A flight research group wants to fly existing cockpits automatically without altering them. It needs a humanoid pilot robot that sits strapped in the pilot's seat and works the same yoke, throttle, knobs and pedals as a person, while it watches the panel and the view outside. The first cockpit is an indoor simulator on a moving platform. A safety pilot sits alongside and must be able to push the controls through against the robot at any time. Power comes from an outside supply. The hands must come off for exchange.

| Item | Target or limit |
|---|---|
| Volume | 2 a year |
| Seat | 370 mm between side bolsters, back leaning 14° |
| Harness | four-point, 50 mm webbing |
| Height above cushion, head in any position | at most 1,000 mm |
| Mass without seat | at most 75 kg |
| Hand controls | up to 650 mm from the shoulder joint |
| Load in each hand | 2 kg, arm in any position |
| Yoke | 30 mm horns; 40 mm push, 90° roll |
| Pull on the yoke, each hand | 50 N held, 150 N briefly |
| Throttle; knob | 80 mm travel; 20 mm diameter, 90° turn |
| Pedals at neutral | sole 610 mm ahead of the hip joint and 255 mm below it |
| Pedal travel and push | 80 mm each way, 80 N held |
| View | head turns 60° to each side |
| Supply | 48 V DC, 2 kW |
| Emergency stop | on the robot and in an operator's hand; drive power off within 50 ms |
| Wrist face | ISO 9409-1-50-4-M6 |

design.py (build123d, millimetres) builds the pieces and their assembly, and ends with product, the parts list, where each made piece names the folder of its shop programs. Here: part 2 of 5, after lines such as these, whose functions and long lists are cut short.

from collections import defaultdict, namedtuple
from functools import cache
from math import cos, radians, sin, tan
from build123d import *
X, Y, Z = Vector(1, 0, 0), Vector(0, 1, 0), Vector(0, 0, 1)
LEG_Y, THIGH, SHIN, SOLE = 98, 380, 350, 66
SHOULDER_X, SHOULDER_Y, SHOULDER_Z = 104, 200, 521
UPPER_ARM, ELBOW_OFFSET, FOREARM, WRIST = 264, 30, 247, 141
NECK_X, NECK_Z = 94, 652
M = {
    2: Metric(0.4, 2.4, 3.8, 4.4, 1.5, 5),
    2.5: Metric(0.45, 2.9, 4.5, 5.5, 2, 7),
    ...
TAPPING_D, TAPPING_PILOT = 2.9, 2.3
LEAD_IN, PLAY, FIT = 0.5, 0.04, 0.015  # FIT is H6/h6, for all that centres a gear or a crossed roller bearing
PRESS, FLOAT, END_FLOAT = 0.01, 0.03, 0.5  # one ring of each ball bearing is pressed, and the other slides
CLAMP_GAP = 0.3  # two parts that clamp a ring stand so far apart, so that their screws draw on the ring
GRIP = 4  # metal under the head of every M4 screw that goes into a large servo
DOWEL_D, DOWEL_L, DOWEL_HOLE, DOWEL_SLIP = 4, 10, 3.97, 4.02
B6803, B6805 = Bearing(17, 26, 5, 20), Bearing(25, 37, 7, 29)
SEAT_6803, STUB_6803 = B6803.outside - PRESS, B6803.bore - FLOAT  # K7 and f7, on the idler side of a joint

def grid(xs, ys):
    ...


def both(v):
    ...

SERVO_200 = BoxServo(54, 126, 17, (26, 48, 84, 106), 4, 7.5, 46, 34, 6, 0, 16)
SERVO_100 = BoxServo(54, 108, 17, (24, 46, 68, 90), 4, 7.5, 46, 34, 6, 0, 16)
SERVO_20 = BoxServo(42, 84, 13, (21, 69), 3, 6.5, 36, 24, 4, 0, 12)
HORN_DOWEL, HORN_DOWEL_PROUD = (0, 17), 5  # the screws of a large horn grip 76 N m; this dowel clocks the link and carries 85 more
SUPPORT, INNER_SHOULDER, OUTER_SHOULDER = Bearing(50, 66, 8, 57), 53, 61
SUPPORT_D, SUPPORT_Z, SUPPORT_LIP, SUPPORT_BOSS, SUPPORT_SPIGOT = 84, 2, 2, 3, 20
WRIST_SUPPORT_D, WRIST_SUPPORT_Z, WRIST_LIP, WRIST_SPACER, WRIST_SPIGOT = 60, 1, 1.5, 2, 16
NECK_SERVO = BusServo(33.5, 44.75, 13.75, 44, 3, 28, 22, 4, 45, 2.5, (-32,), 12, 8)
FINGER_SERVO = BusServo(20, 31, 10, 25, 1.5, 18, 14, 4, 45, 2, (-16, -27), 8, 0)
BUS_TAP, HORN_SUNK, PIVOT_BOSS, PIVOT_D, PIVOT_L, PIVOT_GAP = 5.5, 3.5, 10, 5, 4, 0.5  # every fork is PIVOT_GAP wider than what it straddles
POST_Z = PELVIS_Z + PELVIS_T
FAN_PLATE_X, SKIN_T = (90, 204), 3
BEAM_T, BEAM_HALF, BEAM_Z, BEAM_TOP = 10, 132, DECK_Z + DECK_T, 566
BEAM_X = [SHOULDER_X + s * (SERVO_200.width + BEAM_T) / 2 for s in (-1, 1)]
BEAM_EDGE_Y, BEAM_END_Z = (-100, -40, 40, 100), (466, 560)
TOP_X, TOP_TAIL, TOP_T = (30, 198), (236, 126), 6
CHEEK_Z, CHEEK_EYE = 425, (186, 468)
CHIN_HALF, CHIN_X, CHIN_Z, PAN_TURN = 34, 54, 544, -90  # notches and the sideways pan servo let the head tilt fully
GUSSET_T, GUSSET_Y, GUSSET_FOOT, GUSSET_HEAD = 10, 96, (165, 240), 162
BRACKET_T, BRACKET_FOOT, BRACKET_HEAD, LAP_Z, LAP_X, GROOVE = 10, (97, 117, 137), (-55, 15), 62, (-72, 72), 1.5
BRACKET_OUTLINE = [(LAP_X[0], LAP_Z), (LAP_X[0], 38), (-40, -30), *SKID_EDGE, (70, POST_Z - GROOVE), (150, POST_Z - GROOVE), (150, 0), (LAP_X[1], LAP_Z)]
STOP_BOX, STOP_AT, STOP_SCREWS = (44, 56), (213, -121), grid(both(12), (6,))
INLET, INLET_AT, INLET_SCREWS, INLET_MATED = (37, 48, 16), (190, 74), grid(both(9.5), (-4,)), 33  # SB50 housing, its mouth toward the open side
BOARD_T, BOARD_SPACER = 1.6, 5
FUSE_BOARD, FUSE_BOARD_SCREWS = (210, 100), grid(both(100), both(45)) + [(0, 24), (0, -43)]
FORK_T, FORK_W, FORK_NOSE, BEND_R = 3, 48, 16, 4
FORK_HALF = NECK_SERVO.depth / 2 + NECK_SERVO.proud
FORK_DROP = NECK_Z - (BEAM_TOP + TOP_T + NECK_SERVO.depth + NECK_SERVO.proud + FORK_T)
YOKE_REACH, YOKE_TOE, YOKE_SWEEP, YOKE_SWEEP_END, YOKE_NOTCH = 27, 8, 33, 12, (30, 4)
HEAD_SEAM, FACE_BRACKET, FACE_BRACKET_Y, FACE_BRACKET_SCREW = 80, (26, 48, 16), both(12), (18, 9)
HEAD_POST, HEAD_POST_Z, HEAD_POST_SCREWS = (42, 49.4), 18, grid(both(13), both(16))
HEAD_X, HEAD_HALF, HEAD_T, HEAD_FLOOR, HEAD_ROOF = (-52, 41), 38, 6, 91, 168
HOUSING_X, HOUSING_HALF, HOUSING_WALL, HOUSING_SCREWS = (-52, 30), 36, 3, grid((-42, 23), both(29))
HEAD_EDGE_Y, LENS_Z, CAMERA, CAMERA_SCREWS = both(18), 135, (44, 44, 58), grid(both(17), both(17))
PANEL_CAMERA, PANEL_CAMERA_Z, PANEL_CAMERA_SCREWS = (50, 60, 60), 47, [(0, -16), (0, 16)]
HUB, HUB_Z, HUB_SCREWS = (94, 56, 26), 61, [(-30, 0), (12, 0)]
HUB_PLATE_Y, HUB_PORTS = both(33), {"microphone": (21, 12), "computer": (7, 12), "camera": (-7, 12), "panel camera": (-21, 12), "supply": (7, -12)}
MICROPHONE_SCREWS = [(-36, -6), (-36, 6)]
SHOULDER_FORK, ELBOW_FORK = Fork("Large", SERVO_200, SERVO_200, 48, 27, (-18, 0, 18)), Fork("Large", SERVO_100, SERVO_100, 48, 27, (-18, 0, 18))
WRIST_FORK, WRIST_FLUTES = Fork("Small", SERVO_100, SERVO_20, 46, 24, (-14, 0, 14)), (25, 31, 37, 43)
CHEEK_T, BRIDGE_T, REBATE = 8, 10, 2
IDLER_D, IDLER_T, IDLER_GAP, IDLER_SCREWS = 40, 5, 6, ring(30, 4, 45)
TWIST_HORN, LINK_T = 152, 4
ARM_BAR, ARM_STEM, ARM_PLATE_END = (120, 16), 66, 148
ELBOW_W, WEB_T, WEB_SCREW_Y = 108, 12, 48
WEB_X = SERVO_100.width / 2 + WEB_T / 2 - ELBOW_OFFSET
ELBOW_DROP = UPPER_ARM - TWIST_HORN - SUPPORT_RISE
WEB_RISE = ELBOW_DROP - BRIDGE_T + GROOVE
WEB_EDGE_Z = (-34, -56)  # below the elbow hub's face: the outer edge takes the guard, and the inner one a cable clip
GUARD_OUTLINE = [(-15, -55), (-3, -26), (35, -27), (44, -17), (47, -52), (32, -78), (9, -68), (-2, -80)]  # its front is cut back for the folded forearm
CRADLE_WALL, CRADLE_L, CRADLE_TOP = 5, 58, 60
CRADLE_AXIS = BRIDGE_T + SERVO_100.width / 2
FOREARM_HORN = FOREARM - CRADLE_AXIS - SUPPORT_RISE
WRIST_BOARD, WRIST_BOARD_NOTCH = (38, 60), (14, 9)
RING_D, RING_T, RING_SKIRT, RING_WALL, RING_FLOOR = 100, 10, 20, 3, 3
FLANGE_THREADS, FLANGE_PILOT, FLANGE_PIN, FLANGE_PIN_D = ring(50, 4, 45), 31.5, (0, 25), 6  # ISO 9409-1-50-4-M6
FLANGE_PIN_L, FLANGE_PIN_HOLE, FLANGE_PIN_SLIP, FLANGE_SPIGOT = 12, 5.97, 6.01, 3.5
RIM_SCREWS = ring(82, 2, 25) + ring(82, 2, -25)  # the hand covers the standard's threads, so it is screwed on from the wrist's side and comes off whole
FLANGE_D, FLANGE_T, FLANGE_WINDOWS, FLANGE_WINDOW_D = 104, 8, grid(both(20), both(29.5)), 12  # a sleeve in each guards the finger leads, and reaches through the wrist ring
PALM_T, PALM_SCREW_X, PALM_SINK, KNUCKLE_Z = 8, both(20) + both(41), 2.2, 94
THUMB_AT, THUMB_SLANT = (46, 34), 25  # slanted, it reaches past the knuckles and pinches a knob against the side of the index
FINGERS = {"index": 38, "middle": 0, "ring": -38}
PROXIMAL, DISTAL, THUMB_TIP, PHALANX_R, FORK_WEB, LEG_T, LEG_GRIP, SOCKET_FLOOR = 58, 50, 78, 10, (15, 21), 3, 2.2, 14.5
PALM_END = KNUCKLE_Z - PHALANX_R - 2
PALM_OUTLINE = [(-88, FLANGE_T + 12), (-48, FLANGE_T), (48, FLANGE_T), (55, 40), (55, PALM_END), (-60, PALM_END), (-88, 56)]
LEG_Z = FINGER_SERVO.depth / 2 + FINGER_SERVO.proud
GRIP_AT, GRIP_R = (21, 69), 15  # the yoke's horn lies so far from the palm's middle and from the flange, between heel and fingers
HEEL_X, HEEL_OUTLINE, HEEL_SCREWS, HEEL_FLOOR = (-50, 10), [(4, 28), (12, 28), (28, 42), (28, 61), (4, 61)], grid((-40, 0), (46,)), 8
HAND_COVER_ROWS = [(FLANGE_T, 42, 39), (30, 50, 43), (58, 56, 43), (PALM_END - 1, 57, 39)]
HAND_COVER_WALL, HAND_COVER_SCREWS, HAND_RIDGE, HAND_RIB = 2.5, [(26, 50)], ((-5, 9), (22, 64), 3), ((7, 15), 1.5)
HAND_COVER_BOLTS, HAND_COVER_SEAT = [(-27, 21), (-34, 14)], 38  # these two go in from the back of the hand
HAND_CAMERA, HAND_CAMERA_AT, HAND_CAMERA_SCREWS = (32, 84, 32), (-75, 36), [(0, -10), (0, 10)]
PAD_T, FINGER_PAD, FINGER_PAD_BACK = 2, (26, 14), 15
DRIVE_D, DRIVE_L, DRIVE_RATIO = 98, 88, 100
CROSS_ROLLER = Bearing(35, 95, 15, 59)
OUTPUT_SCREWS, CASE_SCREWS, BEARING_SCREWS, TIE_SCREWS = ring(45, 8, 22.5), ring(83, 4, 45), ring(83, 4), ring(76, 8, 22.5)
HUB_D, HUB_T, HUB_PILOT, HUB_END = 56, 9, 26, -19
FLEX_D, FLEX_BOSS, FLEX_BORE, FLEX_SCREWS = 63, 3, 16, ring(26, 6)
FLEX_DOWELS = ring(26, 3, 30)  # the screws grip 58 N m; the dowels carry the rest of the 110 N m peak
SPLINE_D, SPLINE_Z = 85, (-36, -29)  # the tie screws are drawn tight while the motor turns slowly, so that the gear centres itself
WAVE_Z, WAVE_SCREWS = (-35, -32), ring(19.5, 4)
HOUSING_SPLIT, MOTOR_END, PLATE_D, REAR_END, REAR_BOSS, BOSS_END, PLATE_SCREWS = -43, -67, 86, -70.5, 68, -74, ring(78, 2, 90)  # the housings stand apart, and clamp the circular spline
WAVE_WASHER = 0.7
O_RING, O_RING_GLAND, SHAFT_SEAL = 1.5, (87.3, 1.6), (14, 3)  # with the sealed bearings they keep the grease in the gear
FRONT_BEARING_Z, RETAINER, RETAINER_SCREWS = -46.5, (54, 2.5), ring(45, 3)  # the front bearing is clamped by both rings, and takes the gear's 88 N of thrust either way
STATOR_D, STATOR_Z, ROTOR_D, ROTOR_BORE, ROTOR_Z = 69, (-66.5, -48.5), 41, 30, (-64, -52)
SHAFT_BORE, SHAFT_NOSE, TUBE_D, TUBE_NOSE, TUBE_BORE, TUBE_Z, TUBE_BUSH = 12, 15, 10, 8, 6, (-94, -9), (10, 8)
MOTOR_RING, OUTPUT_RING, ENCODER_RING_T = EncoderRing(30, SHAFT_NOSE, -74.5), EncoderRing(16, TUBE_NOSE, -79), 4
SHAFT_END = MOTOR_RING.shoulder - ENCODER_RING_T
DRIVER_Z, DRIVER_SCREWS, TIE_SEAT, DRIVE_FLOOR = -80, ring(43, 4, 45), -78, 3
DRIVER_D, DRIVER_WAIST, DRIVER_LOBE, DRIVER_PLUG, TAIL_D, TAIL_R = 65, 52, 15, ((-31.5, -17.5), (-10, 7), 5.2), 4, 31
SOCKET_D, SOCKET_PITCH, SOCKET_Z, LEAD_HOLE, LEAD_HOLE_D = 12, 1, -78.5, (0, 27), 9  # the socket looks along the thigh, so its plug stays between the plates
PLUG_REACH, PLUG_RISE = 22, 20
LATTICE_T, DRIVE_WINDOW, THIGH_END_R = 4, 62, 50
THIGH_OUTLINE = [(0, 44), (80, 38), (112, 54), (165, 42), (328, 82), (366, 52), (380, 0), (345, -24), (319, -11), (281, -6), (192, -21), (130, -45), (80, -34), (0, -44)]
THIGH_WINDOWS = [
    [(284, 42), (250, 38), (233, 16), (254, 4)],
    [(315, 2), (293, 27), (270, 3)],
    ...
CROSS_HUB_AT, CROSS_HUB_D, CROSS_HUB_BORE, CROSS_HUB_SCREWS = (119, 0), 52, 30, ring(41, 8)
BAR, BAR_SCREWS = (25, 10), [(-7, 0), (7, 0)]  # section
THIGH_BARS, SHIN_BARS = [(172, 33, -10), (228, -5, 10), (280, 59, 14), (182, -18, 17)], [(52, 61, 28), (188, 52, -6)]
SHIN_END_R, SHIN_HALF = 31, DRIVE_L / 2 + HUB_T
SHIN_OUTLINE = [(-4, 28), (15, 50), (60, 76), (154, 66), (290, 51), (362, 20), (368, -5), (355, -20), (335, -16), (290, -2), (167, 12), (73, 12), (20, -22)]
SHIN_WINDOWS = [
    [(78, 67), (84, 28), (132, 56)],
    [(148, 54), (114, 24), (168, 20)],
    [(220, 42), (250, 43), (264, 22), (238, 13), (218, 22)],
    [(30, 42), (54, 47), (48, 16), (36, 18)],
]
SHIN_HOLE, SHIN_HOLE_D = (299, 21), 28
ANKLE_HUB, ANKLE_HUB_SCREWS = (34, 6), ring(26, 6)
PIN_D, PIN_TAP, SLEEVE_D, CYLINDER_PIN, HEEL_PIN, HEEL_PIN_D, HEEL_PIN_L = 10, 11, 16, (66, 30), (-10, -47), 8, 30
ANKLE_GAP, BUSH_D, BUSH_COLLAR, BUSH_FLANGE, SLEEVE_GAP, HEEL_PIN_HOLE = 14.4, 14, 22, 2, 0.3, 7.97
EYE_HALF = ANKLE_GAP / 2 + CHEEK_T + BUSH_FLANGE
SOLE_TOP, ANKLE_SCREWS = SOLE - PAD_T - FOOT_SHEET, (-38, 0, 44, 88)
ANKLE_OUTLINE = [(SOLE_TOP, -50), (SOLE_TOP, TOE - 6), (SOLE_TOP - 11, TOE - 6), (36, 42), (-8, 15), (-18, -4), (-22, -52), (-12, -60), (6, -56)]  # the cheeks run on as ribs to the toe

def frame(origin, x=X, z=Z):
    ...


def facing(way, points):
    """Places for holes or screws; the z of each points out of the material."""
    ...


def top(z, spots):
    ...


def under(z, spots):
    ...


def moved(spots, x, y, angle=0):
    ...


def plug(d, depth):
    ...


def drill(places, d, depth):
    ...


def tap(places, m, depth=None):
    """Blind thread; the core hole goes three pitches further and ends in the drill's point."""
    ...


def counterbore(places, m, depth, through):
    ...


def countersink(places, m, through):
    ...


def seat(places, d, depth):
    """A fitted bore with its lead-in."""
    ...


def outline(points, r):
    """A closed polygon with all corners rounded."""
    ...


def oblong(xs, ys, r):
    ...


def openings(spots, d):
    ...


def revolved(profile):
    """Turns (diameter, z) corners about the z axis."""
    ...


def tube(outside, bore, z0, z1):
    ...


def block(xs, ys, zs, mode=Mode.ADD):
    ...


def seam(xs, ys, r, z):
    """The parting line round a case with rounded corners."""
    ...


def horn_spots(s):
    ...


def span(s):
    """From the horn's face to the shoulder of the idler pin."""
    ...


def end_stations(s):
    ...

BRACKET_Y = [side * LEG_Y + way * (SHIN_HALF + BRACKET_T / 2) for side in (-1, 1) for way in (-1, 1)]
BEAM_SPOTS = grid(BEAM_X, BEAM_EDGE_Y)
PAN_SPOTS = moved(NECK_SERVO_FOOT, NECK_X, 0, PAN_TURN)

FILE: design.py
def make_top_deck():
    half = [(TOP_X[0], BEAM_HALF), (TOP_X[1], BEAM_HALF), TOP_TAIL]
    with BuildSketch() as sweep:  # the pan yoke swings in it, round the servo's nose
        Circle(YOKE_SWEEP)
        split(bisect_by=Plane.XZ.offset(-YOKE_SWEEP_END))
        fillet(sweep.vertices().group_by(Axis.Y)[-1], 2)
    with BuildPart() as p:
        with BuildSketch():
            add(outline(half + [(x, -y) for x, y in half[::-1]], 5))
            add(oblong((152, 220), both(42), 10), mode=Mode.SUBTRACT)  # cable way
            add(oblong((0, CHIN_X), both(CHIN_HALF), 4), mode=Mode.SUBTRACT)
            add(Pos(NECK_X, 0) * sweep.sketch, mode=Mode.SUBTRACT)
            openings(moved(INLET_SCREWS, *INLET_AT), 3)
            openings(BEAM_SPOTS + grid((GUSSET_HEAD,), both(GUSSET_Y)), M[5].clear)
            openings(moved(STOP_SCREWS, *STOP_AT), M[4].clear)
            openings(PAN_SPOTS, M[2.5].clear)
        extrude(amount=TOP_T)
    return p.part


def make_shoulder_cheek():
    high = BEAM_TOP + TOP_T
    with BuildPart() as p:
        with BuildSketch():
            add(outline([(TOP_X[0], high), (TOP_X[1], high), (204, CHEEK_Z + 15), (185, CHEEK_Z), (70, CHEEK_Z), (TOP_X[0], CHEEK_Z + 40)], 4))
            openings([(SHOULDER_X, SHOULDER_Z)], SUPPORT_D + 1)
            openings(grid(BEAM_X, BEAM_END_Z) + [CHEEK_EYE], M[4].clear)
        extrude(amount=SKIN_T / 2, both=True)
    return p.part


def make_hip_bracket():
    with BuildPart() as p:
        with BuildSketch():
            add(outline(BRACKET_OUTLINE, 4))
            add([outline([(44, 44), (72, 44), (118, 2), (44, -4)], 6), outline([(-42, 42), (-2, 44), (-34, 16)], 4)], mode=Mode.SUBTRACT)
            openings(OUTPUT_SCREWS, M[4].clear)
        extrude(amount=BRACKET_T / 2, both=True)
        seat(top(BRACKET_T / 2, [(0, 0)]) + under(-BRACKET_T / 2, [(0, 0)]), HUB_PILOT, BRACKET_T)
        tap(facing(-Y, [(x, POST_Z - GROOVE, 0) for x in BRACKET_FOOT]), 5)
        tap(facing(Y, [(x, LAP_Z, 0) for x in BRACKET_HEAD]), 4)
    return p.part


def make_lap_cover():
    with BuildPart() as p:
        with BuildSketch():
            add(oblong(LAP_X, both(BRACKET_Y[-1] + BRACKET_T / 2 + 2), 6))
            openings(grid(BRACKET_HEAD, BRACKET_Y), M[4].clear)
        extrude(amount=SKIN_T)
    return p.part


def make_fuse_board():
    with BuildPart() as p:
        with BuildSketch():
            RectangleRounded(*FUSE_BOARD, 3)
            openings(FUSE_BOARD_SCREWS, 3.2)
        extrude(amount=BOARD_T)
    return p.part


# ================================================================ neck and head
def servo_channel(reach, width):
    """A sheet folded to a U round a neck servo, whose axis is y."""
    with BuildSketch(Plane.YZ) as section:
        add(oblong(both(FORK_HALF + FORK_T), (-reach, 40), BEND_R + FORK_T))
        add(oblong(both(FORK_HALF), (FORK_T - reach, 50), BEND_R), mode=Mode.SUBTRACT)
    extrude(section.sketch, width / 2, both=True)


def servo_seats():
    """One leg takes the horn, whose pilot drops into a slot, and the other turns on the pivot screw."""
    pilot = NECK_SERVO.pilot + 0.2
    with BuildSketch(Plane.XZ.offset(FORK_HALF)) as holes:
        Circle(pilot / 2)
        Polygon((-pilot / 2, 0), (pilot / 2, 0), (pilot / 2, FORK_NOSE - 4), (pilot / 2 + 2, FORK_NOSE), (-pilot / 2 - 2, FORK_NOSE), (-pilot / 2, FORK_NOSE - 4), align=None)
        with Locations(*horn_spots(NECK_SERVO)):
            Circle(M[2.5].clear / 2)
    extrude(holes.sketch, FORK_T, mode=Mode.SUBTRACT)
    drill(facing(Y, [(0, FORK_HALF + FORK_T, 0)]), PIVOT_D + 0.2, FORK_T)


def make_neck_fork():
    knee = BEND_R + FORK_T - FORK_DROP
    with BuildPart() as p:
        servo_channel(FORK_DROP, FORK_W)
        with BuildSketch(Plane.XZ):
            Polygon((-FORK_W / 2, -FORK_DROP), (FORK_W / 2, -FORK_DROP), (FORK_W / 2, knee + 13), (FORK_NOSE, 0), (-FORK_NOSE, 0), (-FORK_W / 2, knee + 13), align=None)
            Circle(FORK_NOSE)
            add([outline([(s * 6, knee + 7), (s * 20, knee + 7), (s * 17, knee + 16)], 1.5) for s in (-1, 1)], mode=Mode.SUBTRACT)
        extrude(amount=FORK_HALF + FORK_T, both=True, mode=Mode.INTERSECT)
        servo_seats()
        drill(under(-FORK_DROP, horn_spots(NECK_SERVO)), M[2.5].clear, FORK_T)
    return p.part


def make_pan_yoke():
    """Its horn leg lies under the neck fork; the other tapers, to swing inside the top deck."""
    knee = BEND_R + FORK_T - YOKE_REACH
    with BuildPart() as p:
        servo_channel(YOKE_REACH, 2 * FORK_NOSE)
        with BuildSketch(Plane.XZ) as horn_leg:
            Polygon((-FORK_NOSE, -YOKE_REACH), (FORK_NOSE, -YOKE_REACH), (FORK_NOSE, 0), (-FORK_NOSE, 0), align=None)
            Circle(FORK_NOSE)
        with BuildSketch(Plane.XZ) as pivot_leg:
            Polygon((-FORK_NOSE, -YOKE_REACH), (FORK_NOSE, -YOKE_REACH), (FORK_NOSE, knee + 2), (YOKE_TOE, 0), (-YOKE_TOE, 0), (-FORK_NOSE, knee + 2), align=None)
            Circle(YOKE_TOE)
        extrude(horn_leg.sketch, FORK_HALF + FORK_T, both=True, mode=Mode.INTERSECT)
        extrude(horn_leg.sketch - pivot_leg.sketch, FORK_HALF + FORK_T, dir=Y, mode=Mode.SUBTRACT)
        servo_seats()
    return p.part


def head_post_screws():
    return [place for way in (-1, 1) for place in facing(X * way, [(way * HEAD_POST[0] / 2, y, -NECK_SERVO.side_x[0]) for y in both(NECK_SERVO.side_z)])]


def make_head_post():
    with BuildPart() as p:
        extrude(Pos(0, 0, HEAD_POST_Z) * oblong(both(HEAD_POST[0] / 2), both(HEAD_POST[1] / 2), 3), HEAD_FLOOR - HEAD_POST_Z)
        block(both(NECK_SERVO.width / 2 + 0.15), both(NECK_SERVO.depth / 2 + 0.2), (HEAD_POST_Z, HEAD_FLOOR - 14), Mode.SUBTRACT)
        block((0, HEAD_POST[0]), both(7), (24, 40), Mode.SUBTRACT)  # window for the servo's plugs
        seam(both(HEAD_POST[0] / 2), both(HEAD_POST[1] / 2), 3, HEAD_SEAM)
        drill(head_post_screws(), M[2.5].clear, 5)
        drill(top(HEAD_FLOOR, HEAD_POST_SCREWS), TAPPING_PILOT, 14)
    return p.part


BRACKET_FLOOR_SCREWS = grid((HEAD_X[0] + FACE_BRACKET_SCREW[0],), FACE_BRACKET_Y)
BRACKET_FACE_SCREWS = grid((HEAD_FLOOR - FACE_BRACKET_SCREW[1],), both(HEAD_EDGE_Y[1]))


def make_face_bracket():
    """Braces the face plate, which carries the panel camera, against the head's floor."""
    (deep, wide, high), front = FACE_BRACKET, HEAD_X[0]
    with BuildPart() as p:
        with BuildSketch(Plane.XZ):
            add(outline([(front, HEAD_FLOOR), (front + deep, HEAD_FLOOR), (front + deep, HEAD_FLOOR - high + 3), (front + deep - 3, HEAD_FLOOR - high), (front, HEAD_FLOOR - high)], 1))
        extrude(amount=wide / 2, both=True)
        drill(top(HEAD_FLOOR, BRACKET_FLOOR_SCREWS), TAPPING_PILOT, 12)
        drill(facing(-X, [(front, y, z) for z, y in BRACKET_FACE_SCREWS]), TAPPING_PILOT, 15)
    return p.part


def head_plate(rear, clear, tapped):
    with BuildPart() as p:
        with BuildSketch():
            add(oblong((HEAD_X[0], rear), both(HEAD_HALF), 2))
            openings(clear, M[3].clear)
        extrude(amount=HEAD_T)
        tap(facing(-X, [(HEAD_X[0], y, HEAD_T / 2) for y in HEAD_EDGE_Y]), 3, 8)
        tapped()
    return p.part


def make_head_floor():
    return head_plate(HEAD_X[1], HOUSING_SCREWS + HEAD_POST_SCREWS + BRACKET_FLOOR_SCREWS, lambda: tap(facing(X, [(HEAD_X[1], y, HEAD_T / 2) for y in HUB_PLATE_Y]), 3, 8))


def make_head_roof():
    return head_plate(HOUSING_X[1] + 2, HOUSING_SCREWS, lambda: drill(top(HEAD_T, MICROPHONE_SCREWS), 3, HEAD_T))


def make_camera_housing():
    high, inner = HEAD_ROOF - HEAD_FLOOR - HEAD_T, HOUSING_HALF - HOUSING_WALL
    with BuildPart() as p:
        with BuildSketch():
            add(oblong(HOUSING_X, both(HOUSING_HALF), 2.5))
            add(oblong((HOUSING_X[0] - 5, HOUSING_X[1] - HOUSING_WALL), both(inner), 1), mode=Mode.SUBTRACT)
            with Locations(*HOUSING_SCREWS):
                Rectangle(9, 9)
        extrude(amount=high)
        drill(top(high, HOUSING_SCREWS) + under(0, HOUSING_SCREWS), TAPPING_PILOT, 12)
        block((HOUSING_X[1] - 5, HOUSING_X[1]), both(16), (high - 32, high), Mode.SUBTRACT)  # cable way
        for side in (-1, 1):
            block((-6, 12), sorted((side * (HOUSING_HALF - 1), side * HOUSING_HALF)), (10, high - 14), Mode.SUBTRACT)
            block((14, HOUSING_X[1] - 3), sorted((side * HOUSING_HALF, side * HEAD_HALF)), (4, high - 22))
    return p.part


# The face and hub plates are drawn in the head's (z, y)
FACE_SCREWS = grid((HEAD_FLOOR + HEAD_T / 2, HEAD_ROOF + HEAD_T / 2), HEAD_EDGE_Y)
HUB_PLATE_SCREWS = grid((HEAD_FLOOR + HEAD_T / 2,), HUB_PLATE_Y)  # beside the hub, which is screwed to the plate first


def make_face_plate():
    half = [(HEAD_ROOF + HEAD_T + 2, HEAD_HALF), (HEAD_FLOOR - 2, HEAD_HALF), (74, 28), (22, 28)]
    with BuildPart() as p:
        with BuildSketch():
            add(outline(half + [(x, -y) for x, y in half[::-1]], 2))
            openings([(LENS_Z, 0)], 31)
            openings(FACE_SCREWS + BRACKET_FACE_SCREWS + moved(CAMERA_SCREWS, LENS_Z, 0) + moved(PANEL_CAMERA_SCREWS, PANEL_CAMERA_Z, 0), M[3].clear)
        extrude(amount=SKIN_T)
    return p.part


def make_hub_plate():
    half = [(HEAD_FLOOR + HEAD_T + 2, HEAD_HALF), (HEAD_FLOOR - 4, HEAD_HALF), (HEAD_FLOOR - 16, 26), (22, 26)]
    with BuildPart() as p:
        with BuildSketch():
            add(outline(half + [(x, -y) for x, y in half[::-1]], 3))
            openings(moved(HUB_SCREWS, HUB_Z, 0) + HUB_PLATE_SCREWS, M[3].clear)
        extrude(amount=SKIN_T)
    return p.part


# ================================================================ arms; the plates of a fork have their inner face on z = 0 and their tail along x
def tail_screws(fork):
    return grid((fork.reach + BRIDGE_T / 2,), fork.screws)


def fork_blank(fork):
    r, half, end = fork.nose, fork.carries.width / 2, fork.reach + BRIDGE_T
    with BuildSketch() as blank:
        Circle(r)
        Polygon((0, -r), (end, -half), (end, half), (0, r), align=None)
        openings(tail_screws(fork), M[4].clear)
    extrude(blank.sketch, CHEEK_T)
    block((fork.reach, end), both(r), (0, REBATE), Mode.SUBTRACT)
    for x in WRIST_FLUTES if fork is WRIST_FORK else ():
        block((x - 1.6, x + 1.6), both(r), (CHEEK_T - 1, CHEEK_T), Mode.SUBTRACT)


def horn_mount(thick, supported=False):
    """Pilot bore, dowel hole and counterbored screw holes for a large horn under z = 0. A supported one gets a boss that clamps the bearing's inner ring."""
    face = -SUPPORT_BOSS * supported
    if supported:
        tube(INNER_SHOULDER, 0, face, 0)
    seat(under(face, [(0, 0)]), SUPPORT_SPIGOT if supported else SERVO_200.pilot, thick - face)
    counterbore(top(thick, horn_spots(SERVO_200)), 4, thick - face - GRIP, thick - face)
    drill(top(thick, [HORN_DOWEL]), DOWEL_SLIP if supported else DOWEL_HOLE, thick - face)


def make_horn_plate(fork):
    with BuildPart() as p:
        fork_blank(fork)
        horn_mount(CHEEK_T)
    return p.part


def make_idler_plate(fork):
    with BuildPart() as p:
        fork_blank(fork)
        seat(under(0, [(0, 0)]), SEAT_6803, B6803.width)
        drill(under(0, [(0, 0)]), B6803.outside - 4, B6803.width + 1)
        drill(under(0, [(0, 0)]), B6803.bore + 1, CHEEK_T)  # its lip shields the bearing
    return p.part


def make_idler_pin():
    stub, spigot, end = STUB_6803, SERVO_20.pilot - PLAY, IDLER_GAP + B6803.width
    with BuildPart() as p:
        revolved([(8, -2), (spigot - 1, -2), (spigot, -1.5), (spigot, 0), (IDLER_D, 0), (IDLER_D, IDLER_T), (stub + 2.5, IDLER_T), (stub + 2.5, IDLER_GAP - END_FLOAT),
                  (stub, IDLER_GAP - END_FLOAT), (stub, end - LEAD_IN), (stub - 2 * LEAD_IN, end), (8, end)])
        counterbore(top(IDLER_T, IDLER_SCREWS), 3, 3, IDLER_T)
    return p.part


def bridge_blank(fork):
    half = span(fork.servo) / 2 + REBATE
    block(both(half), both(fork.carries.width / 2), (0, BRIDGE_T))
    tap([place for way in (-1, 1) for place in facing(X * way, [(way * half, y, BRIDGE_T / 2) for y in fork.screws])], 4)


def make_shoulder_bridge():
    with BuildPart() as p:
        bridge_blank(SHOULDER_FORK)
        horn_mount(BRIDGE_T, supported=True)
    return p.part


def make_link_bridge(fork):
    """Bridge of elbow or wrist; the plates of the next link are screwed to its long edges."""
    s = fork.carries
    with BuildPart() as p:
        bridge_blank(fork)
        tap([place for way in (-1, 1) for place in facing(Y * way, [(x, way * s.width / 2, BRIDGE_T / 2) for x in both(s.across)])], s.thread, 8)
        extrude(oblong(both(s.across - 6), both(s.width / 2 - 9), 5), BRIDGE_T, mode=Mode.SUBTRACT)
    return p.part


# Link plates are drawn with y running down the link from its upper axis
ROLL_SPOTS = [(span(SERVO_200) / 2 - station, across) for station, across in zip(SERVO_200.stations, (0, SERVO_200.across, SERVO_200.across, 0))]


def servo_spots(s, horn):
    return [(across, horn - station) for across, station in end_stations(s)]


def clip_spots(horn, row):
    """Spare holes of a 100 W servo, for a cable clip on either arm."""
    return grid(both(SERVO_100.across), (horn - SERVO_100.stations[row],))


UPPER_ARM_CLIPS, FOREARM_CLIPS = clip_spots(TWIST_HORN, 1), clip_spots(FOREARM_HORN, 2)


def link_plate_screws(fork, horn):
    return grid(both(fork.carries.across), (fork.reach + BRIDGE_T / 2,)) + servo_spots(fork.carries, horn)


def make_upper_arm_plate():
    bar, edge, stem = ARM_BAR[0] / 2, ARM_BAR[1] / 2, ARM_STEM / 2
    half = [(bar, -edge), (bar, edge), (stem, edge), (stem - 3, ARM_PLATE_END)]
    with BuildPart() as p:
        with BuildSketch():
            add(outline(half + [(-x, y) for x, y in half[::-1]], 3))
            openings(ROLL_SPOTS + servo_spots(SERVO_100, TWIST_HORN) + UPPER_ARM_CLIPS, M[4].clear)
        extrude(amount=LINK_T)
    return p.part


def make_elbow_hub():
    with BuildPart() as p:
        with BuildSketch() as plan:
            Rectangle(SERVO_100.width, ELBOW_W)
            chamfer(plan.vertices(), 14)
        extrude(amount=BRIDGE_T)
        block((WEB_X - WEB_T / 2 - 0.1, WEB_X + WEB_T / 2 + 0.1), both(ELBOW_W / 2), (BRIDGE_T - GROOVE, BRIDGE_T), Mode.SUBTRACT)
        horn_mount(BRIDGE_T, supported=True)
        drill(under(0, grid((WEB_X,), both(WEB_SCREW_Y))), M[6].clear, BRIDGE_T)
    return p.part


WEB_SPOTS = [(span(SERVO_100) / 2 - station, across) for across, station in grid(both(SERVO_100.across), SERVO_100.stations)]


def make_elbow_web():
    half, low = ELBOW_W / 2, -SERVO_100.width / 2
    with BuildPart() as p:
        extrude(outline([(-half, WEB_RISE), (half, WEB_RISE), (half, low + 8), (half - 8, low), (8 - half, low), (-half, low + 8)], 1), WEB_T)
        extrude(oblong(both(WEB_SCREW_Y - 10), (34, WEB_RISE - 10), 8), WEB_T - 4, mode=Mode.SUBTRACT)
        counterbore(top(WEB_T, WEB_SPOTS), 4, WEB_T - 8, WEB_T)
        tap(facing(Y, [(x, WEB_RISE, WEB_T / 2) for x in both(WEB_SCREW_Y)]), 6)
        tap([place for way in (-1, 1) for place in facing(X * way, [(way * half, ELBOW_DROP + z, WEB_T / 2) for z in WEB_EDGE_Z])], 4, 8)
    return p.part


GUARD_SCREWS = grid((WEB_X,), WEB_EDGE_Z)


def make_elbow_guard():
    """Drawn in the elbow bracket's (x, z). It keeps the loom out of the gap between hub and fork."""
    with BuildPart() as p:
        with BuildSketch():
            add(outline(GUARD_OUTLINE, 2))
            openings(GUARD_SCREWS, M[4].clear)
        extrude(amount=SKIN_T / 2, both=True)
    return p.part


def make_forearm_plate():
    start, half = ELBOW_FORK.reach, SERVO_100.width / 2
    with BuildPart() as p:
        with BuildSketch():
            add(outline([(-half - 8, start), (half + 8, start), (half, start + 60), (half, FOREARM_HORN - 14), (-half, FOREARM_HORN - 14), (-half, start + 60)], 4))
            add(outline([(-18, start + 20), (18, start + 20), (12, start + 52), (-12, start + 52)], 5), mode=Mode.SUBTRACT)
            openings(link_plate_screws(ELBOW_FORK, FOREARM_HORN) + FOREARM_CLIPS, M[4].clear)
        extrude(amount=LINK_T)
    return p.part


def cradle_screws():
    spots = [(span(SERVO_100) / 2 - station, CRADLE_AXIS + across) for across, station in grid(both(SERVO_100.across), SERVO_100.stations[1:3])]
    return [place for way in (-1, 1) for place in facing(X * way, [(way * (SERVO_100.width / 2 + CRADLE_WALL), y, z) for y, z in spots])]


def make_wrist_cradle():
    """It ends short of the servo's sockets."""
    half = SERVO_100.width / 2
    with BuildPart() as p:
        extrude(oblong(both(half + CRADLE_WALL), both(CRADLE_L / 2), 2), CRADLE_TOP)
        block(both(half + 0.05), both(CRADLE_L / 2), (BRIDGE_T, CRADLE_TOP), Mode.SUBTRACT)
        horn_mount(BRIDGE_T, supported=True)
        countersink(cradle_screws(), 4, CRADLE_WALL)
    return p.part


def make_wrist_plate():
    with BuildPart() as p:
        with BuildSketch():
            add(oblong(both(SERVO_20.width / 2), (WRIST_FORK.reach, WRIST - 14), 3))
            with Locations(*[(0, y) for y in (84, 92, 100, 108)]):
                SlotOverall(28, 4, mode=Mode.SUBTRACT)
            openings(link_plate_screws(WRIST_FORK, WRIST), M[3].clear)
        extrude(amount=SKIN_T)
    return p.part


WRIST_BOARD_AT = WRIST - span(SERVO_20) / 2
WRIST_BOARD_SCREWS = moved(servo_spots(SERVO_20, WRIST), 0, -WRIST_BOARD_AT)


def make_wrist_board():
    (w, l), (notch_w, notch_l) = WRIST_BOARD, WRIST_BOARD_NOTCH
    half = [(notch_w / 2, notch_l - l / 2), (notch_w / 2, -l / 2), (w / 2, -l / 2), (w / 2, l / 2)]
    with BuildPart() as p:
        with BuildSketch():
            add(outline(half + [(-x, y) for x, y in half[::-1]], 2))
            openings(WRIST_BOARD_SCREWS, 3.2)
        extrude(amount=BOARD_T)
    return p.part


def make_wrist_ring():
    pilot, inside = WRIST_SPIGOT, RING_D - 2 * RING_WALL
    with BuildPart() as p:
        revolved([(pilot + 1, 0), (inside, 0), (inside, -RING_SKIRT), (RING_D - 2, -RING_SKIRT), (RING_D, 1 - RING_SKIRT), (RING_D, RING_T - 1), (RING_D - 2, RING_T),
                  (FLANGE_PILOT + 1, RING_T), (FLANGE_PILOT, RING_T - LEAD_IN), (FLANGE_PILOT, RING_FLOOR), (pilot, RING_FLOOR), (pilot, LEAD_IN)])
        drill(top(RING_FLOOR, horn_spots(SERVO_20)), M[3].clear, RING_FLOOR)
        drill(top(RING_T, FLANGE_THREADS), 6, RING_T)
        drill(top(RING_T, [FLANGE_PIN]), FLANGE_PIN_SLIP, RING_T)
        drill(top(RING_T, RIM_SCREWS), M[4].clear, RING_T)
        drill(top(RING_T, FLANGE_WINDOWS), FLANGE_WINDOW_D + 2, RING_T)  # the leads' plugs pass
    return p.part


# ================================================================ hands
def make_hand_flange():
    spigot = FLANGE_PILOT - PLAY
    with BuildPart() as p:
        revolved([(0, -FLANGE_SPIGOT), (spigot - 1, -FLANGE_SPIGOT), (spigot, LEAD_IN - FLANGE_SPIGOT), (spigot, 0), (FLANGE_D - 2, 0), (FLANGE_D, 1), (FLANGE_D, FLANGE_T - 3), (FLANGE_D - 6, FLANGE_T), (0, FLANGE_T)])
        drill(top(FLANGE_T, RIM_SCREWS), 4, FLANGE_T)
        drill(top(FLANGE_T, [FLANGE_PIN]), FLANGE_PIN_HOLE, FLANGE_T)
        drill(top(FLANGE_T, FLANGE_WINDOWS), FLANGE_WINDOW_D, FLANGE_T)
        counterbore(under(0, grid(PALM_SCREW_X, (0,))), 4, FLANGE_T - 3.5, FLANGE_T)
    return p.part


SERVO_FEET = grid(FINGER_SERVO.side_x, both(FINGER_SERVO.side_z))
THUMB_SPOTS = moved(SERVO_FEET, *THUMB_AT, THUMB_SLANT)


def knuckle_spots(x):
    return moved(SERVO_FEET, x, KNUCKLE_Z, 90)


KNUCKLE_SPOTS = [spot for x in FINGERS.values() for spot in knuckle_spots(x)]

def make_palm():
    """Drawn in the hand's (x, z); turned over, it serves the other hand."""
    half = PALM_T / 2
    with BuildPart() as p:
        with BuildSketch():
            add(outline(PALM_OUTLINE, 3.5))
            openings(KNUCKLE_SPOTS + THUMB_SPOTS, M[2].clear)
            openings(HAND_COVER_SCREWS + moved(HAND_CAMERA_SCREWS, *HAND_CAMERA_AT), M[3].clear)
            openings(HEEL_SCREWS, 4)
            openings(HAND_COVER_BOLTS, 3)
        extrude(amount=half, both=True)
        drill(top(half, KNUCKLE_SPOTS + THUMB_SPOTS) + under(-half, KNUCKLE_SPOTS + THUMB_SPOTS), M[2].counterbore, PALM_SINK)
        tap(facing(-Y, [(x, FLANGE_T, 0) for x in PALM_SCREW_X]), 4)
    return p.part


def make_palm_pad():
    with BuildPart() as p:
        with BuildSketch():
            add(oblong(both(52), (HEEL_OUTLINE[-1][1] + 1, PALM_END), 4))
            openings(KNUCKLE_SPOTS, 4.4)
        extrude(amount=PAD_T / 2, both=True)
    return p.part


def heel_screws():
    """In the heel's own frame, which has the middle of its length at z = 0."""
    return facing(X, [(PALM_T / 2 + HEEL_FLOOR, z, x - sum(HEEL_X) / 2) for x, z in HEEL_SCREWS])


def make_palm_heel():
    """A cradle across the palm that takes the push on the yoke."""
    with BuildPart() as p:
        with BuildSketch():
            add(outline(HEEL_OUTLINE, 1.5))
            openings([GRIP_AT], 2 * GRIP_R)
        extrude(amount=(HEEL_X[1] - HEEL_X[0]) / 2, both=True)
        drill(heel_screws(), M[4].clear, HEEL_FLOOR)
        drill([place * Pos(0, 0, 20) for place in heel_screws()], M[4].counterbore, 20)
    return p.part


def cover_bolts(back):
    return facing(Y * back, [(x, back * HAND_COVER_SEAT, z) for x, z in HAND_COVER_BOLTS])


@cache
def make_left_hand_cover():
    def shell(inset):
        return Solid.make_loft([(Pos(0, 0, z) * oblong(both(half - inset), (inset - deep, 20), 13 - inset)).outer_wire() for z, half, deep in HAND_COVER_ROWS])

    (across, along, rise), crown = HAND_RIDGE, HAND_COVER_ROWS[1][2]
    with BuildPart() as p:
        add(shell(-HAND_RIB[1]))
        block(HAND_RIB[0], (-2 * crown, 0), (0, KNUCKLE_Z), Mode.INTERSECT)
        add(shell(0))
        with BuildSketch(Plane.XY.offset(along[0])):
            add(oblong(across, (-crown - rise, 10 - crown), 3))
        extrude(amount=along[1] - along[0])
        add(shell(HAND_COVER_WALL), mode=Mode.SUBTRACT)
        block(both(70), (-PALM_T / 2, 30), (0, KNUCKLE_Z), Mode.SUBTRACT)
        bosses, pillars = (facing(Y, [(x, -PALM_T / 2, z) for x, z in spots]) for spots in (HAND_COVER_SCREWS, HAND_COVER_BOLTS))
        add([place * plug(9, crown) & shell(HAND_COVER_WALL / 2) for place in bosses + pillars])
        drill(bosses, TAPPING_PILOT, 14)
        counterbore([place * Pos(0, 0, 10) for place in cover_bolts(-1)], 3, 10, HAND_COVER_SEAT + 10)
    return p.part


def make_right_hand_cover():
    with BuildPart() as p:
        add(make_left_hand_cover())
        mirror(about=Plane.XZ, mode=Mode.REPLACE)
    return p.part


def finger_fork():
    """Two legs that straddle a servo on the z axis. Either takes the horn's screws or the pivot, so that a link can be turned over."""
    face = LEG_Z + LEG_T
    with BuildSketch() as leg:
        Circle(PHALANX_R)
        Polygon((0, -PHALANX_R), (FORK_WEB[1], -PHALANX_R), (FORK_WEB[1], PHALANX_R), (0, PHALANX_R), align=None)
        openings([(0, 0)], PIVOT_D + 0.2)
    extrude(leg.sketch, face, both=True)
    with BuildSketch(Plane.XZ) as gap:  # flared at the mouth
        Polygon((FORK_WEB[0], -LEG_Z), (FORK_WEB[0], LEG_Z), (2 - PHALANX_R, LEG_Z), (-PHALANX_R, LEG_Z + 1), (-PHALANX_R, -LEG_Z - 1), (2 - PHALANX_R, -LEG_Z), align=None)
    extrude(gap.sketch, PHALANX_R, both=True, mode=Mode.SUBTRACT)
    counterbore(top(face, horn_spots(FINGER_SERVO)) + under(-face, horn_spots(FINGER_SERVO)), 2, LEG_T - LEG_GRIP, LEG_T)


def socket_screws(turn):
    return [Rot(turn, 0, 0) * place for place in facing(Y, [(PROXIMAL + x, SOCKET_FLOOR, z) for x, z in SERVO_FEET])]


def make_proximal_link(turn=0):
    """A fork that carries the next servo in a socket, closed toward the grip and open over the plugs; in the thumb the socket is turned a quarter."""
    half, deep, face, end = FINGER_SERVO.depth / 2 + 0.2, FINGER_SERVO.width / 2, LEG_Z + LEG_T, PROXIMAL - PHALANX_R - 1.5
    socket = Solid.make_box(end - FORK_WEB[1], SOCKET_FLOOR + PHALANX_R, 2 * face, Plane((FORK_WEB[1], -PHALANX_R, -face)))
    room = Solid.make_box(PROXIMAL, 2 * deep, 2 * half, Plane((PROXIMAL - FINGER_SERVO.tail - 0.3, -deep, -half)))
    with BuildPart() as p:
        finger_fork()
        add(Rot(turn, 0, 0) * socket)
        add(Rot(turn, 0, 0) * room, mode=Mode.SUBTRACT)
        counterbore(socket_screws(turn), 2, PALM_SINK, SOCKET_FLOOR - deep)
    return p.part


def make_distal_link(length=DISTAL):
    rows = [(FORK_WEB[1], LEG_Z + LEG_T, PHALANX_R), (length - 17, 12, 7), (length - 4, 9, 2), (length, 8, -2)]
    with BuildPart() as p:
        finger_fork()
        for x, half, back in rows:
            with BuildSketch(Plane.YZ.offset(x)):
                add(oblong((-back, PHALANX_R), both(half), 1))
        loft(ruled=True)
    return p.part


def make_finger_pad():
    with BuildPart() as p:
        with BuildSketch():
            RectangleRounded(*FINGER_PAD, 4)
        extrude(amount=PAD_T)
    return p.part


# ================================================================ leg drive
BEARING_END = -CROSS_ROLLER.width
REAR_BEARING_Z, RETAINER_Z = MOTOR_END - B6803.width, FRONT_BEARING_Z + B6805.width
JOURNALS = [(B6803.bore + PRESS, MOTOR_RING.shoulder, MOTOR_END), (B6805.bore + PRESS, FRONT_BEARING_Z, WAVE_Z[0])]  # ground, k5
TUBE_JOURNALS = [(TUBE_NOSE - FLOAT, TUBE_Z[0], OUTPUT_RING.shoulder), (TUBE_D + 2 * PRESS, OUTPUT_RING.shoulder, TUBE_Z[1])]  # ground


def make_output_hub():
    body, pilot, spigot = CROSS_ROLLER.bore - FIT, HUB_PILOT - PLAY, FLEX_BORE - FIT
    with BuildPart() as p:
        revolved([(TUBE_D + 1, HUB_END - 3), (spigot - 1, HUB_END - 3), (spigot, HUB_END - 2.5), (spigot, HUB_END), (body - 1, HUB_END), (body, HUB_END + LEAD_IN), (body, 0),
                  (HUB_D, 0), (HUB_D, HUB_T), (pilot, HUB_T), (pilot, HUB_T + 3), (pilot - 1, HUB_T + 3.5), (20, HUB_T + 3.5), (20, -3), (TUBE_D - 2, -3),
                  (TUBE_D - 2, TUBE_Z[1]), (TUBE_D, TUBE_Z[1]), (TUBE_D, HUB_END - 2.5)])
        drill(top(HUB_T, OUTPUT_SCREWS), M[4].clear, HUB_T)
        tap(under(HUB_END, FLEX_SCREWS), 4, 9)
        drill(under(HUB_END, FLEX_DOWELS), DOWEL_HOLE, DOWEL_L - FLEX_BOSS + 1.5)
    return p.part


def make_encoder_tube():
    """Carries the output's angle back to the driver board: pressed into the hub at one end, and running in the cover's bush beside its ring."""
    (nose, start, step), (body, _, end) = TUBE_JOURNALS
    with BuildPart() as p:
        revolved([(TUBE_BORE, start), (nose - 0.6, start), (nose, start + 0.3), (nose, step), (body - 1, step), (body, step + LEAD_IN), (body, end - LEAD_IN), (body - 1, end), (TUBE_BORE, end)])
    return p.part


def make_gear_housing():
    lip, room, pilot, end, (gland, deep) = BEARING_END + 4, FLEX_D + 3, CROSS_ROLLER.outside + FIT, HOUSING_SPLIT + CLAMP_GAP, O_RING_GLAND
    with BuildPart() as p:
        revolved([(room, BEARING_END), (pilot, BEARING_END), (pilot, lip - LEAD_IN), (pilot + 1, lip), (DRIVE_D, lip), (DRIVE_D, end + LEAD_IN), (DRIVE_D - 1, end),
                  (gland + 0.6, end), (gland, end + 0.3), (gland, end + deep), (SPLINE_D + 0.6, end + deep), (SPLINE_D, end + deep + 0.3), (SPLINE_D, SPLINE_Z[1]), (room, SPLINE_Z[1])])
        tap(top(BEARING_END, CASE_SCREWS + BEARING_SCREWS), 4, 9)
        tap(under(SPLINE_Z[1], TIE_SCREWS), 3, 8)
    return p.part


def make_motor_housing():
    spigot, bore, lip, web, skirt = SPLINE_D - FIT, B6805.outside + PRESS, B6805.outside - 4, FRONT_BEARING_Z - 1.5, REAR_END + CLAMP_GAP
    with BuildPart() as p:
        revolved([(bore + 1, RETAINER_Z), (FLEX_D + 3, RETAINER_Z), (FLEX_D + 3, SPLINE_Z[0]), (spigot - 1, SPLINE_Z[0]), (spigot, SPLINE_Z[0] - LEAD_IN), (spigot, HOUSING_SPLIT),
                  (DRIVE_D - 1, HOUSING_SPLIT), (DRIVE_D, HOUSING_SPLIT - LEAD_IN), (DRIVE_D, skirt + LEAD_IN), (DRIVE_D - 1, skirt), (PLATE_D + 0.6, skirt), (PLATE_D, skirt + 0.3), (PLATE_D, MOTOR_END),
                  (STATOR_D + 1, MOTOR_END), (STATOR_D, MOTOR_END + LEAD_IN), (STATOR_D, STATOR_Z[1]), (STATOR_D - 4, STATOR_Z[1]), (STATOR_D - 4, web), (lip, web),
                  (lip, FRONT_BEARING_Z), (bore, FRONT_BEARING_Z), (bore, RETAINER_Z - LEAD_IN)])
        drill(top(SPLINE_Z[0], TIE_SCREWS), M[3].clear, SPLINE_Z[0] - MOTOR_END)
        drill(top(RETAINER_Z, RETAINER_SCREWS), 3, RETAINER_Z - web)
        tap(under(MOTOR_END, PLATE_SCREWS), 3, 8)
    return p.part


def make_bearing_retainer():
    (outside, thick), face = RETAINER, RETAINER_Z + RETAINER[1]
    with BuildPart() as p:
        tube(outside, B6805.outside - 4, RETAINER_Z, face)
        countersink(top(face, RETAINER_SCREWS), 3, thick)
    return p.part


def make_rotor_shaft():
    (rear, neck, step), (front, _, _), magnet, nose, (seal, deep) = *JOURNALS, ROTOR_BORE - PLAY, SHAFT_NOSE - FLOAT, SHAFT_SEAL
    with BuildPart() as p:
        revolved([(seal + 0.6, WAVE_Z[0]), (front - 1, WAVE_Z[0]), (front, WAVE_Z[0] - LEAD_IN), (front, FRONT_BEARING_Z), (front + 3, FRONT_BEARING_Z), (front + 3, ROTOR_Z[1] + 3),
                  (ROTOR_BORE + 3, ROTOR_Z[1] + 3), (ROTOR_BORE + 3, ROTOR_Z[1]), (magnet, ROTOR_Z[1]), (magnet, ROTOR_Z[0]), (magnet - 2, ROTOR_Z[0] - 1), (magnet - 2, step + END_FLOAT), (rear + 2.5, step + END_FLOAT),
                  (rear + 2.5, step), (rear, step), (rear, neck + 0.3), (rear - 0.6, neck), (nose, neck), (nose, SHAFT_END + 0.3), (nose - 0.6, SHAFT_END), (SHAFT_BORE, SHAFT_END),
                  (SHAFT_BORE, WAVE_Z[0] - deep), (seal, WAVE_Z[0] - deep), (seal, WAVE_Z[0] - 0.3)])
        tap(top(WAVE_Z[0], WAVE_SCREWS), 2.5, 6)
    return p.part


def make_bearing_plate():
    rim, boss, bore, floor = PLATE_D - FIT, REAR_BOSS - FIT, B6803.outside + FIT, REAR_BEARING_Z - WAVE_WASHER
    with BuildPart() as p:
        revolved([(bore + 1, MOTOR_END), (rim - 0.6, MOTOR_END), (rim, MOTOR_END - 0.3), (rim, REAR_END), (boss, REAR_END), (boss, BOSS_END + 0.3), (boss - 0.6, BOSS_END),
                  (B6803.outside - 4, BOSS_END), (B6803.outside - 4, floor), (bore, floor), (bore, MOTOR_END - LEAD_IN)])
        drill(top(MOTOR_END, TIE_SCREWS + PLATE_SCREWS), M[3].clear, MOTOR_END - REAR_END)
        drill(under(BOSS_END, DRIVER_SCREWS), 2.5, MOTOR_END - BOSS_END)
        drill(under(BOSS_END, [LEAD_HOLE]), LEAD_HOLE_D, MOTOR_END - BOSS_END)
    return p.part


DRIVE_SOCKET = frame((DRIVE_D / 2, 0, SOCKET_Z), Z, X)


def make_drive_cover():
    stub, floor, end, bore = STUB_6803, DRIVE_FLOOR - DRIVE_L, -DRIVE_L - 1 - B6803.width, TUBE_BUSH[0]
    with BuildPart() as p:
        revolved([(REAR_BOSS + 0.6, REAR_END), (DRIVE_D - 1, REAR_END), (DRIVE_D, REAR_END - LEAD_IN), (DRIVE_D, LEAD_IN - DRIVE_L), (DRIVE_D - 1, -DRIVE_L), (stub + 2.5, -DRIVE_L),
                  (stub + 2.5, END_FLOAT - DRIVE_L - 1), (stub, END_FLOAT - DRIVE_L - 1), (stub, end + LEAD_IN), (stub - 1, end), (bore - 1, end), (bore - 1, floor - TUBE_BUSH[1]),
                  (bore, floor - TUBE_BUSH[1]), (bore, floor - LEAD_IN), (bore + 1, floor), (REAR_BOSS, floor), (REAR_BOSS, REAR_END - 0.3)])
        counterbore(under(-DRIVE_L, TIE_SCREWS), 3, DRIVE_L + TIE_SEAT, DRIVE_L + REAR_END)
        drill(top(REAR_END, PLATE_SCREWS), M[3].counterbore, 3.5)  # the heads of the plate's screws clock the cover
        tap(under(-DRIVE_L, CASE_SCREWS), 4, 9)
        drill([DRIVE_SOCKET], SOCKET_D, (DRIVE_D - REAR_BOSS) / 2 + 1)
    return p.part


def make_idler_hub():
    pilot, face = HUB_PILOT - PLAY, HUB_T - 1
    with BuildPart() as p:
        revolved([(SEAT_6803 + 1, 0), (HUB_D, 0), (HUB_D, face), (pilot, face), (pilot, face + 3), (pilot - 1, face + 3.5), (20, face + 3.5), (20, B6803.width + 1),
                  (B6803.outside - 4, B6803.width + 1), (B6803.outside - 4, B6803.width), (SEAT_6803, B6803.width), (SEAT_6803, LEAD_IN)])
        drill(top(face, OUTPUT_SCREWS), 4, face)
    return p.part


def make_cross_roller_inner():
    with BuildPart() as p:
        tube(CROSS_ROLLER.split - 0.1, CROSS_ROLLER.bore, BEARING_END, 0)
        drill(top(0, OUTPUT_SCREWS), 4, CROSS_ROLLER.width)
    return p.part


def make_cross_roller_outer():
    with BuildPart() as p:
        tube(CROSS_ROLLER.outside, CROSS_ROLLER.split, BEARING_END, 0)
        counterbore(top(0, CASE_SCREWS + BEARING_SCREWS), 4, 4.4, CROSS_ROLLER.width)
    return p.part


def make_flexspline():
    boss = HUB_END - FLEX_BOSS
    with BuildPart() as p:
        revolved([(FLEX_BORE, HUB_END), (FLEX_D, HUB_END), (FLEX_D, SPLINE_Z[0]), (FLEX_D - 1.6, SPLINE_Z[0]), (FLEX_D - 1.6, HUB_END - 0.8), (40, HUB_END - 0.8), (36, boss), (FLEX_BORE, boss)])
        drill(top(HUB_END, FLEX_SCREWS), M[4].clear, FLEX_BOSS)
        drill(top(HUB_END, FLEX_DOWELS), DOWEL_SLIP, FLEX_BOSS)
    return p.part


def make_circular_spline():
    with BuildPart() as p:
        tube(SPLINE_D - FIT, FLEX_D + 0.2, *SPLINE_Z)
        drill(top(SPLINE_Z[1], TIE_SCREWS), M[3].clear, SPLINE_Z[1] - SPLINE_Z[0])
    return p.part


def make_wave_generator():
    bore = JOURNALS[1][0] + PRESS
    with BuildPart() as p:
        revolved([(SHAFT_BORE, WAVE_Z[0]), (bore, WAVE_Z[0]), (bore, RETAINER_Z), (B6805.bore + 3, RETAINER_Z), (B6805.bore + 3, SPLINE_Z[0]), (FLEX_D - 1.8, SPLINE_Z[0]),
                  (FLEX_D - 1.8, SPLINE_Z[1]), (44, SPLINE_Z[1]), (44, WAVE_Z[1]), (SHAFT_BORE, WAVE_Z[1])])
        drill(top(WAVE_Z[1], WAVE_SCREWS), M[2.5].clear, WAVE_Z[1] - WAVE_Z[0])
    return p.part


def make_shaft_seal():
    """Its lip presses on the encoder tube."""
    (outside, deep), lip = SHAFT_SEAL, TUBE_D - 0.2
    with BuildPart() as p:
        revolved([(outside + 0.05, 0), (outside + 0.05, -deep), (TUBE_D + 0.6, -deep), (lip, -0.8), (lip + 1, 0), (lip + 1.6, 0), (lip + 1.6, -2), (outside - 1.4, -2), (outside - 1.4, 0)])
    return p.part


def make_o_ring():
    with BuildPart() as p:
        Torus((SPLINE_D + O_RING) / 2, O_RING / 2)
    return p.part


def set_screw_hole(r):
    return facing(X, [(r.outside / 2, 0, r.shoulder - ENCODER_RING_T / 2)])


def make_encoder_ring(r):
    with BuildPart() as p:
        tube(r.outside, r.bore, r.shoulder - ENCODER_RING_T, r.shoulder)
        drill(set_screw_hole(r), 2, r.outside / 2)
    return p.part


def make_stator():
    with BuildPart() as p:
        outside = STATOR_D - PLAY
        revolved([(ROTOR_D + 1, STATOR_Z[1]), (outside, STATOR_Z[1]), (outside, STATOR_Z[0]), (outside - 4, STATOR_Z[0]), (outside - 4, STATOR_Z[0] + 2), (ROTOR_D + 1, STATOR_Z[0] + 2)])
    return p.part


def make_driver_board():
    """Drawn with the tail's plug in its keyed header"""
    xs, ys, high = DRIVER_PLUG
    with BuildPart() as p:
        with BuildSketch(Plane.XY.offset(DRIVER_Z)):
            Circle(DRIVER_D / 2)
            Rectangle(DRIVER_D, DRIVER_D, DRIVER_LOBE, (Align.CENTER, Align.MAX), Mode.SUBTRACT)
            Circle(DRIVER_WAIST / 2)
            openings([(0, 0)], OUTPUT_RING.outside + 3)
        extrude(amount=-BOARD_T)
        add([place * plug(5, BOSS_END - DRIVER_Z) for place in top(BOSS_END, DRIVER_SCREWS)])
        block(xs, ys, (DRIVER_Z, DRIVER_Z + high))
        with Locations((0, 0, DRIVER_Z - BOARD_T - 1.5)), PolarLocations(19, 3, 180, 270):
            Box(10, 14, 3)
        drill(top(BOSS_END, DRIVER_SCREWS), M[2.5].clear, BOSS_END - DRIVER_Z + BOARD_T)
        drill(top(DRIVER_Z, [LEAD_HOLE]), 6, BOARD_T)
    return p.part


def make_drive_socket():
    with BuildPart() as p:
        revolved([(0, -8), (SOCKET_D, -8), (SOCKET_D, 0), (15, 0), (15, 3), (SOCKET_D, 3), (SOCKET_D, 12), (0, 12)])
    return p.part


def make_drive_plug():
    """Angled, in the socket's frame; its lead leaves toward the middle of the thigh."""
    with BuildPart() as p:
        revolved([(SOCKET_D, 4), (14.5, 4), (14.5, 15), (13, 15), (13, PLUG_REACH + 6.5), (0, PLUG_REACH + 6.5), (0, 12), (SOCKET_D, 12)])
        add(facing(X, [(PLUG_RISE, 0, PLUG_REACH)])[0] * plug(11, PLUG_RISE))
    return p.part


def make_grommet(hole, bore, length):
    with BuildPart() as p:
        revolved([(bore, -length), (hole + 0.3, -length), (hole + 0.3, 0), (hole + 2, 0), (hole + 2, 1), (bore, 1)])
    return p.part


# ================================================================ legs
def bar_spots(bars):
    return [spot for bar in bars for spot in moved(BAR_SCREWS, *bar)]


THIGH_SCREWS = bar_spots(THIGH_BARS) + moved(CROSS_HUB_SCREWS, *CROSS_HUB_AT)


def make_thigh_plate():
    with BuildPart() as p:
        with BuildSketch():
            add(outline(THIGH_OUTLINE, 8))
            for x in (0, THIGH):
                with Locations((x, 0)):
                    Circle(THIGH_END_R)
                openings([(x, 0)], DRIVE_WINDOW)
                openings(moved(CASE_SCREWS, x, 0), M[4].clear)
            add([outline(window, 2.5) for window in THIGH_WINDOWS], mode=Mode.SUBTRACT)
            openings(THIGH_SCREWS, M[4].clear)
        extrude(amount=LATTICE_T / 2, both=True)
    return p.part


def make_shin_plate():
    with BuildPart() as p:
        with BuildSketch():
            add(outline(SHIN_OUTLINE, 8))
            Circle(SHIN_END_R)
            with Locations((SHIN, 0)):
                Circle(ANKLE_HUB[0] / 2 + LATTICE_T / 2)
            add([outline(window, 3) for window in SHIN_WINDOWS], mode=Mode.SUBTRACT)
            openings([SHIN_HOLE], SHIN_HOLE_D)
            openings([(0, 0)], HUB_PILOT + 0.4)
            openings(OUTPUT_SCREWS + bar_spots(SHIN_BARS), M[4].clear)
            openings([CYLINDER_PIN, (SHIN, 0)], M[5].clear)
            openings(moved(ANKLE_HUB_SCREWS, SHIN, 0), M[3].clear)
        extrude(amount=LATTICE_T / 2, both=True)
    return p.part


def make_cross_bar(half):
    with BuildPart() as p:
        Box(*BAR, 2 * half)
        tap(top(half, BAR_SCREWS) + under(-half, BAR_SCREWS), 4)
        drill(facing(Y, [(0, BAR[1] / 2, 0)]), 4, BAR[1])  # for a cable clip
    return p.part


def make_cross_hub():
    with BuildPart() as p:
        tube(CROSS_HUB_D, CROSS_HUB_BORE, -DRIVE_L / 2, DRIVE_L / 2)
        tap(top(DRIVE_L / 2, CROSS_HUB_SCREWS) + under(-DRIVE_L / 2, CROSS_HUB_SCREWS), 4)
    return p.part


def make_leg_pin():
    with BuildPart() as p:
        Cylinder((PIN_D - PLAY) / 2, 2 * SHIN_HALF)
        chamfer(p.edges().filter_by(GeomType.CIRCLE), LEAD_IN)
        tap(top(SHIN_HALF, [(0, 0)]) + under(-SHIN_HALF, [(0, 0)]), 5, PIN_TAP)
    return p.part


def make_sleeve():
    with BuildPart() as p:
        tube(SLEEVE_D, PIN_D + 0.2, 0, SHIN_HALF - EYE_HALF - SLEEVE_GAP)
        chamfer(p.edges().filter_by(GeomType.CIRCLE).sort_by(SortBy.RADIUS)[-2:], LEAD_IN)
    return p.part


def make_ankle_hub():
    """A sleeve with a flange, which hands the ankle pin's load to the shin plate."""
    (outside, thick), long = ANKLE_HUB, SHIN_HALF - EYE_HALF - SLEEVE_GAP
    with BuildPart() as p:
        revolved([(PIN_D + 0.1, 0), (SLEEVE_D - 1, 0), (SLEEVE_D, LEAD_IN), (SLEEVE_D, long - thick), (outside, long - thick), (outside, long), (PIN_D + 0.1, long)])
        drill(top(long, ANKLE_HUB_SCREWS), 3, thick)
    return p.part


def make_bush():
    tight = BUSH_D + 0.04  # r7 as sold
    with BuildPart() as p:
        revolved([(PIN_D + 0.02, -CHEEK_T), (tight, -CHEEK_T), (tight, 0), (BUSH_COLLAR, 0), (BUSH_COLLAR, BUSH_FLANGE), (PIN_D + 0.02, BUSH_FLANGE)])
    return p.part


def make_ankle_cheek():
    with BuildPart() as p:
        with BuildSketch():
            add(outline(ANKLE_OUTLINE, 4))
            add(outline([(12, -34), (40, -30), (40, 24), (18, 8)], 5), mode=Mode.SUBTRACT)
            openings([HEEL_PIN], HEEL_PIN_HOLE)
        extrude(amount=CHEEK_T / 2, both=True)
        seat(top(CHEEK_T / 2, [(0, 0)]) + under(-CHEEK_T / 2, [(0, 0)]), BUSH_D, CHEEK_T)
        tap(facing(X, [(SOLE_TOP, y, 0) for y in ANKLE_SCREWS]), 3, 11)
    return p.part


FOOT_SCREWS = grid(ANKLE_SCREWS, both((ANKLE_GAP + CHEEK_T) / 2))
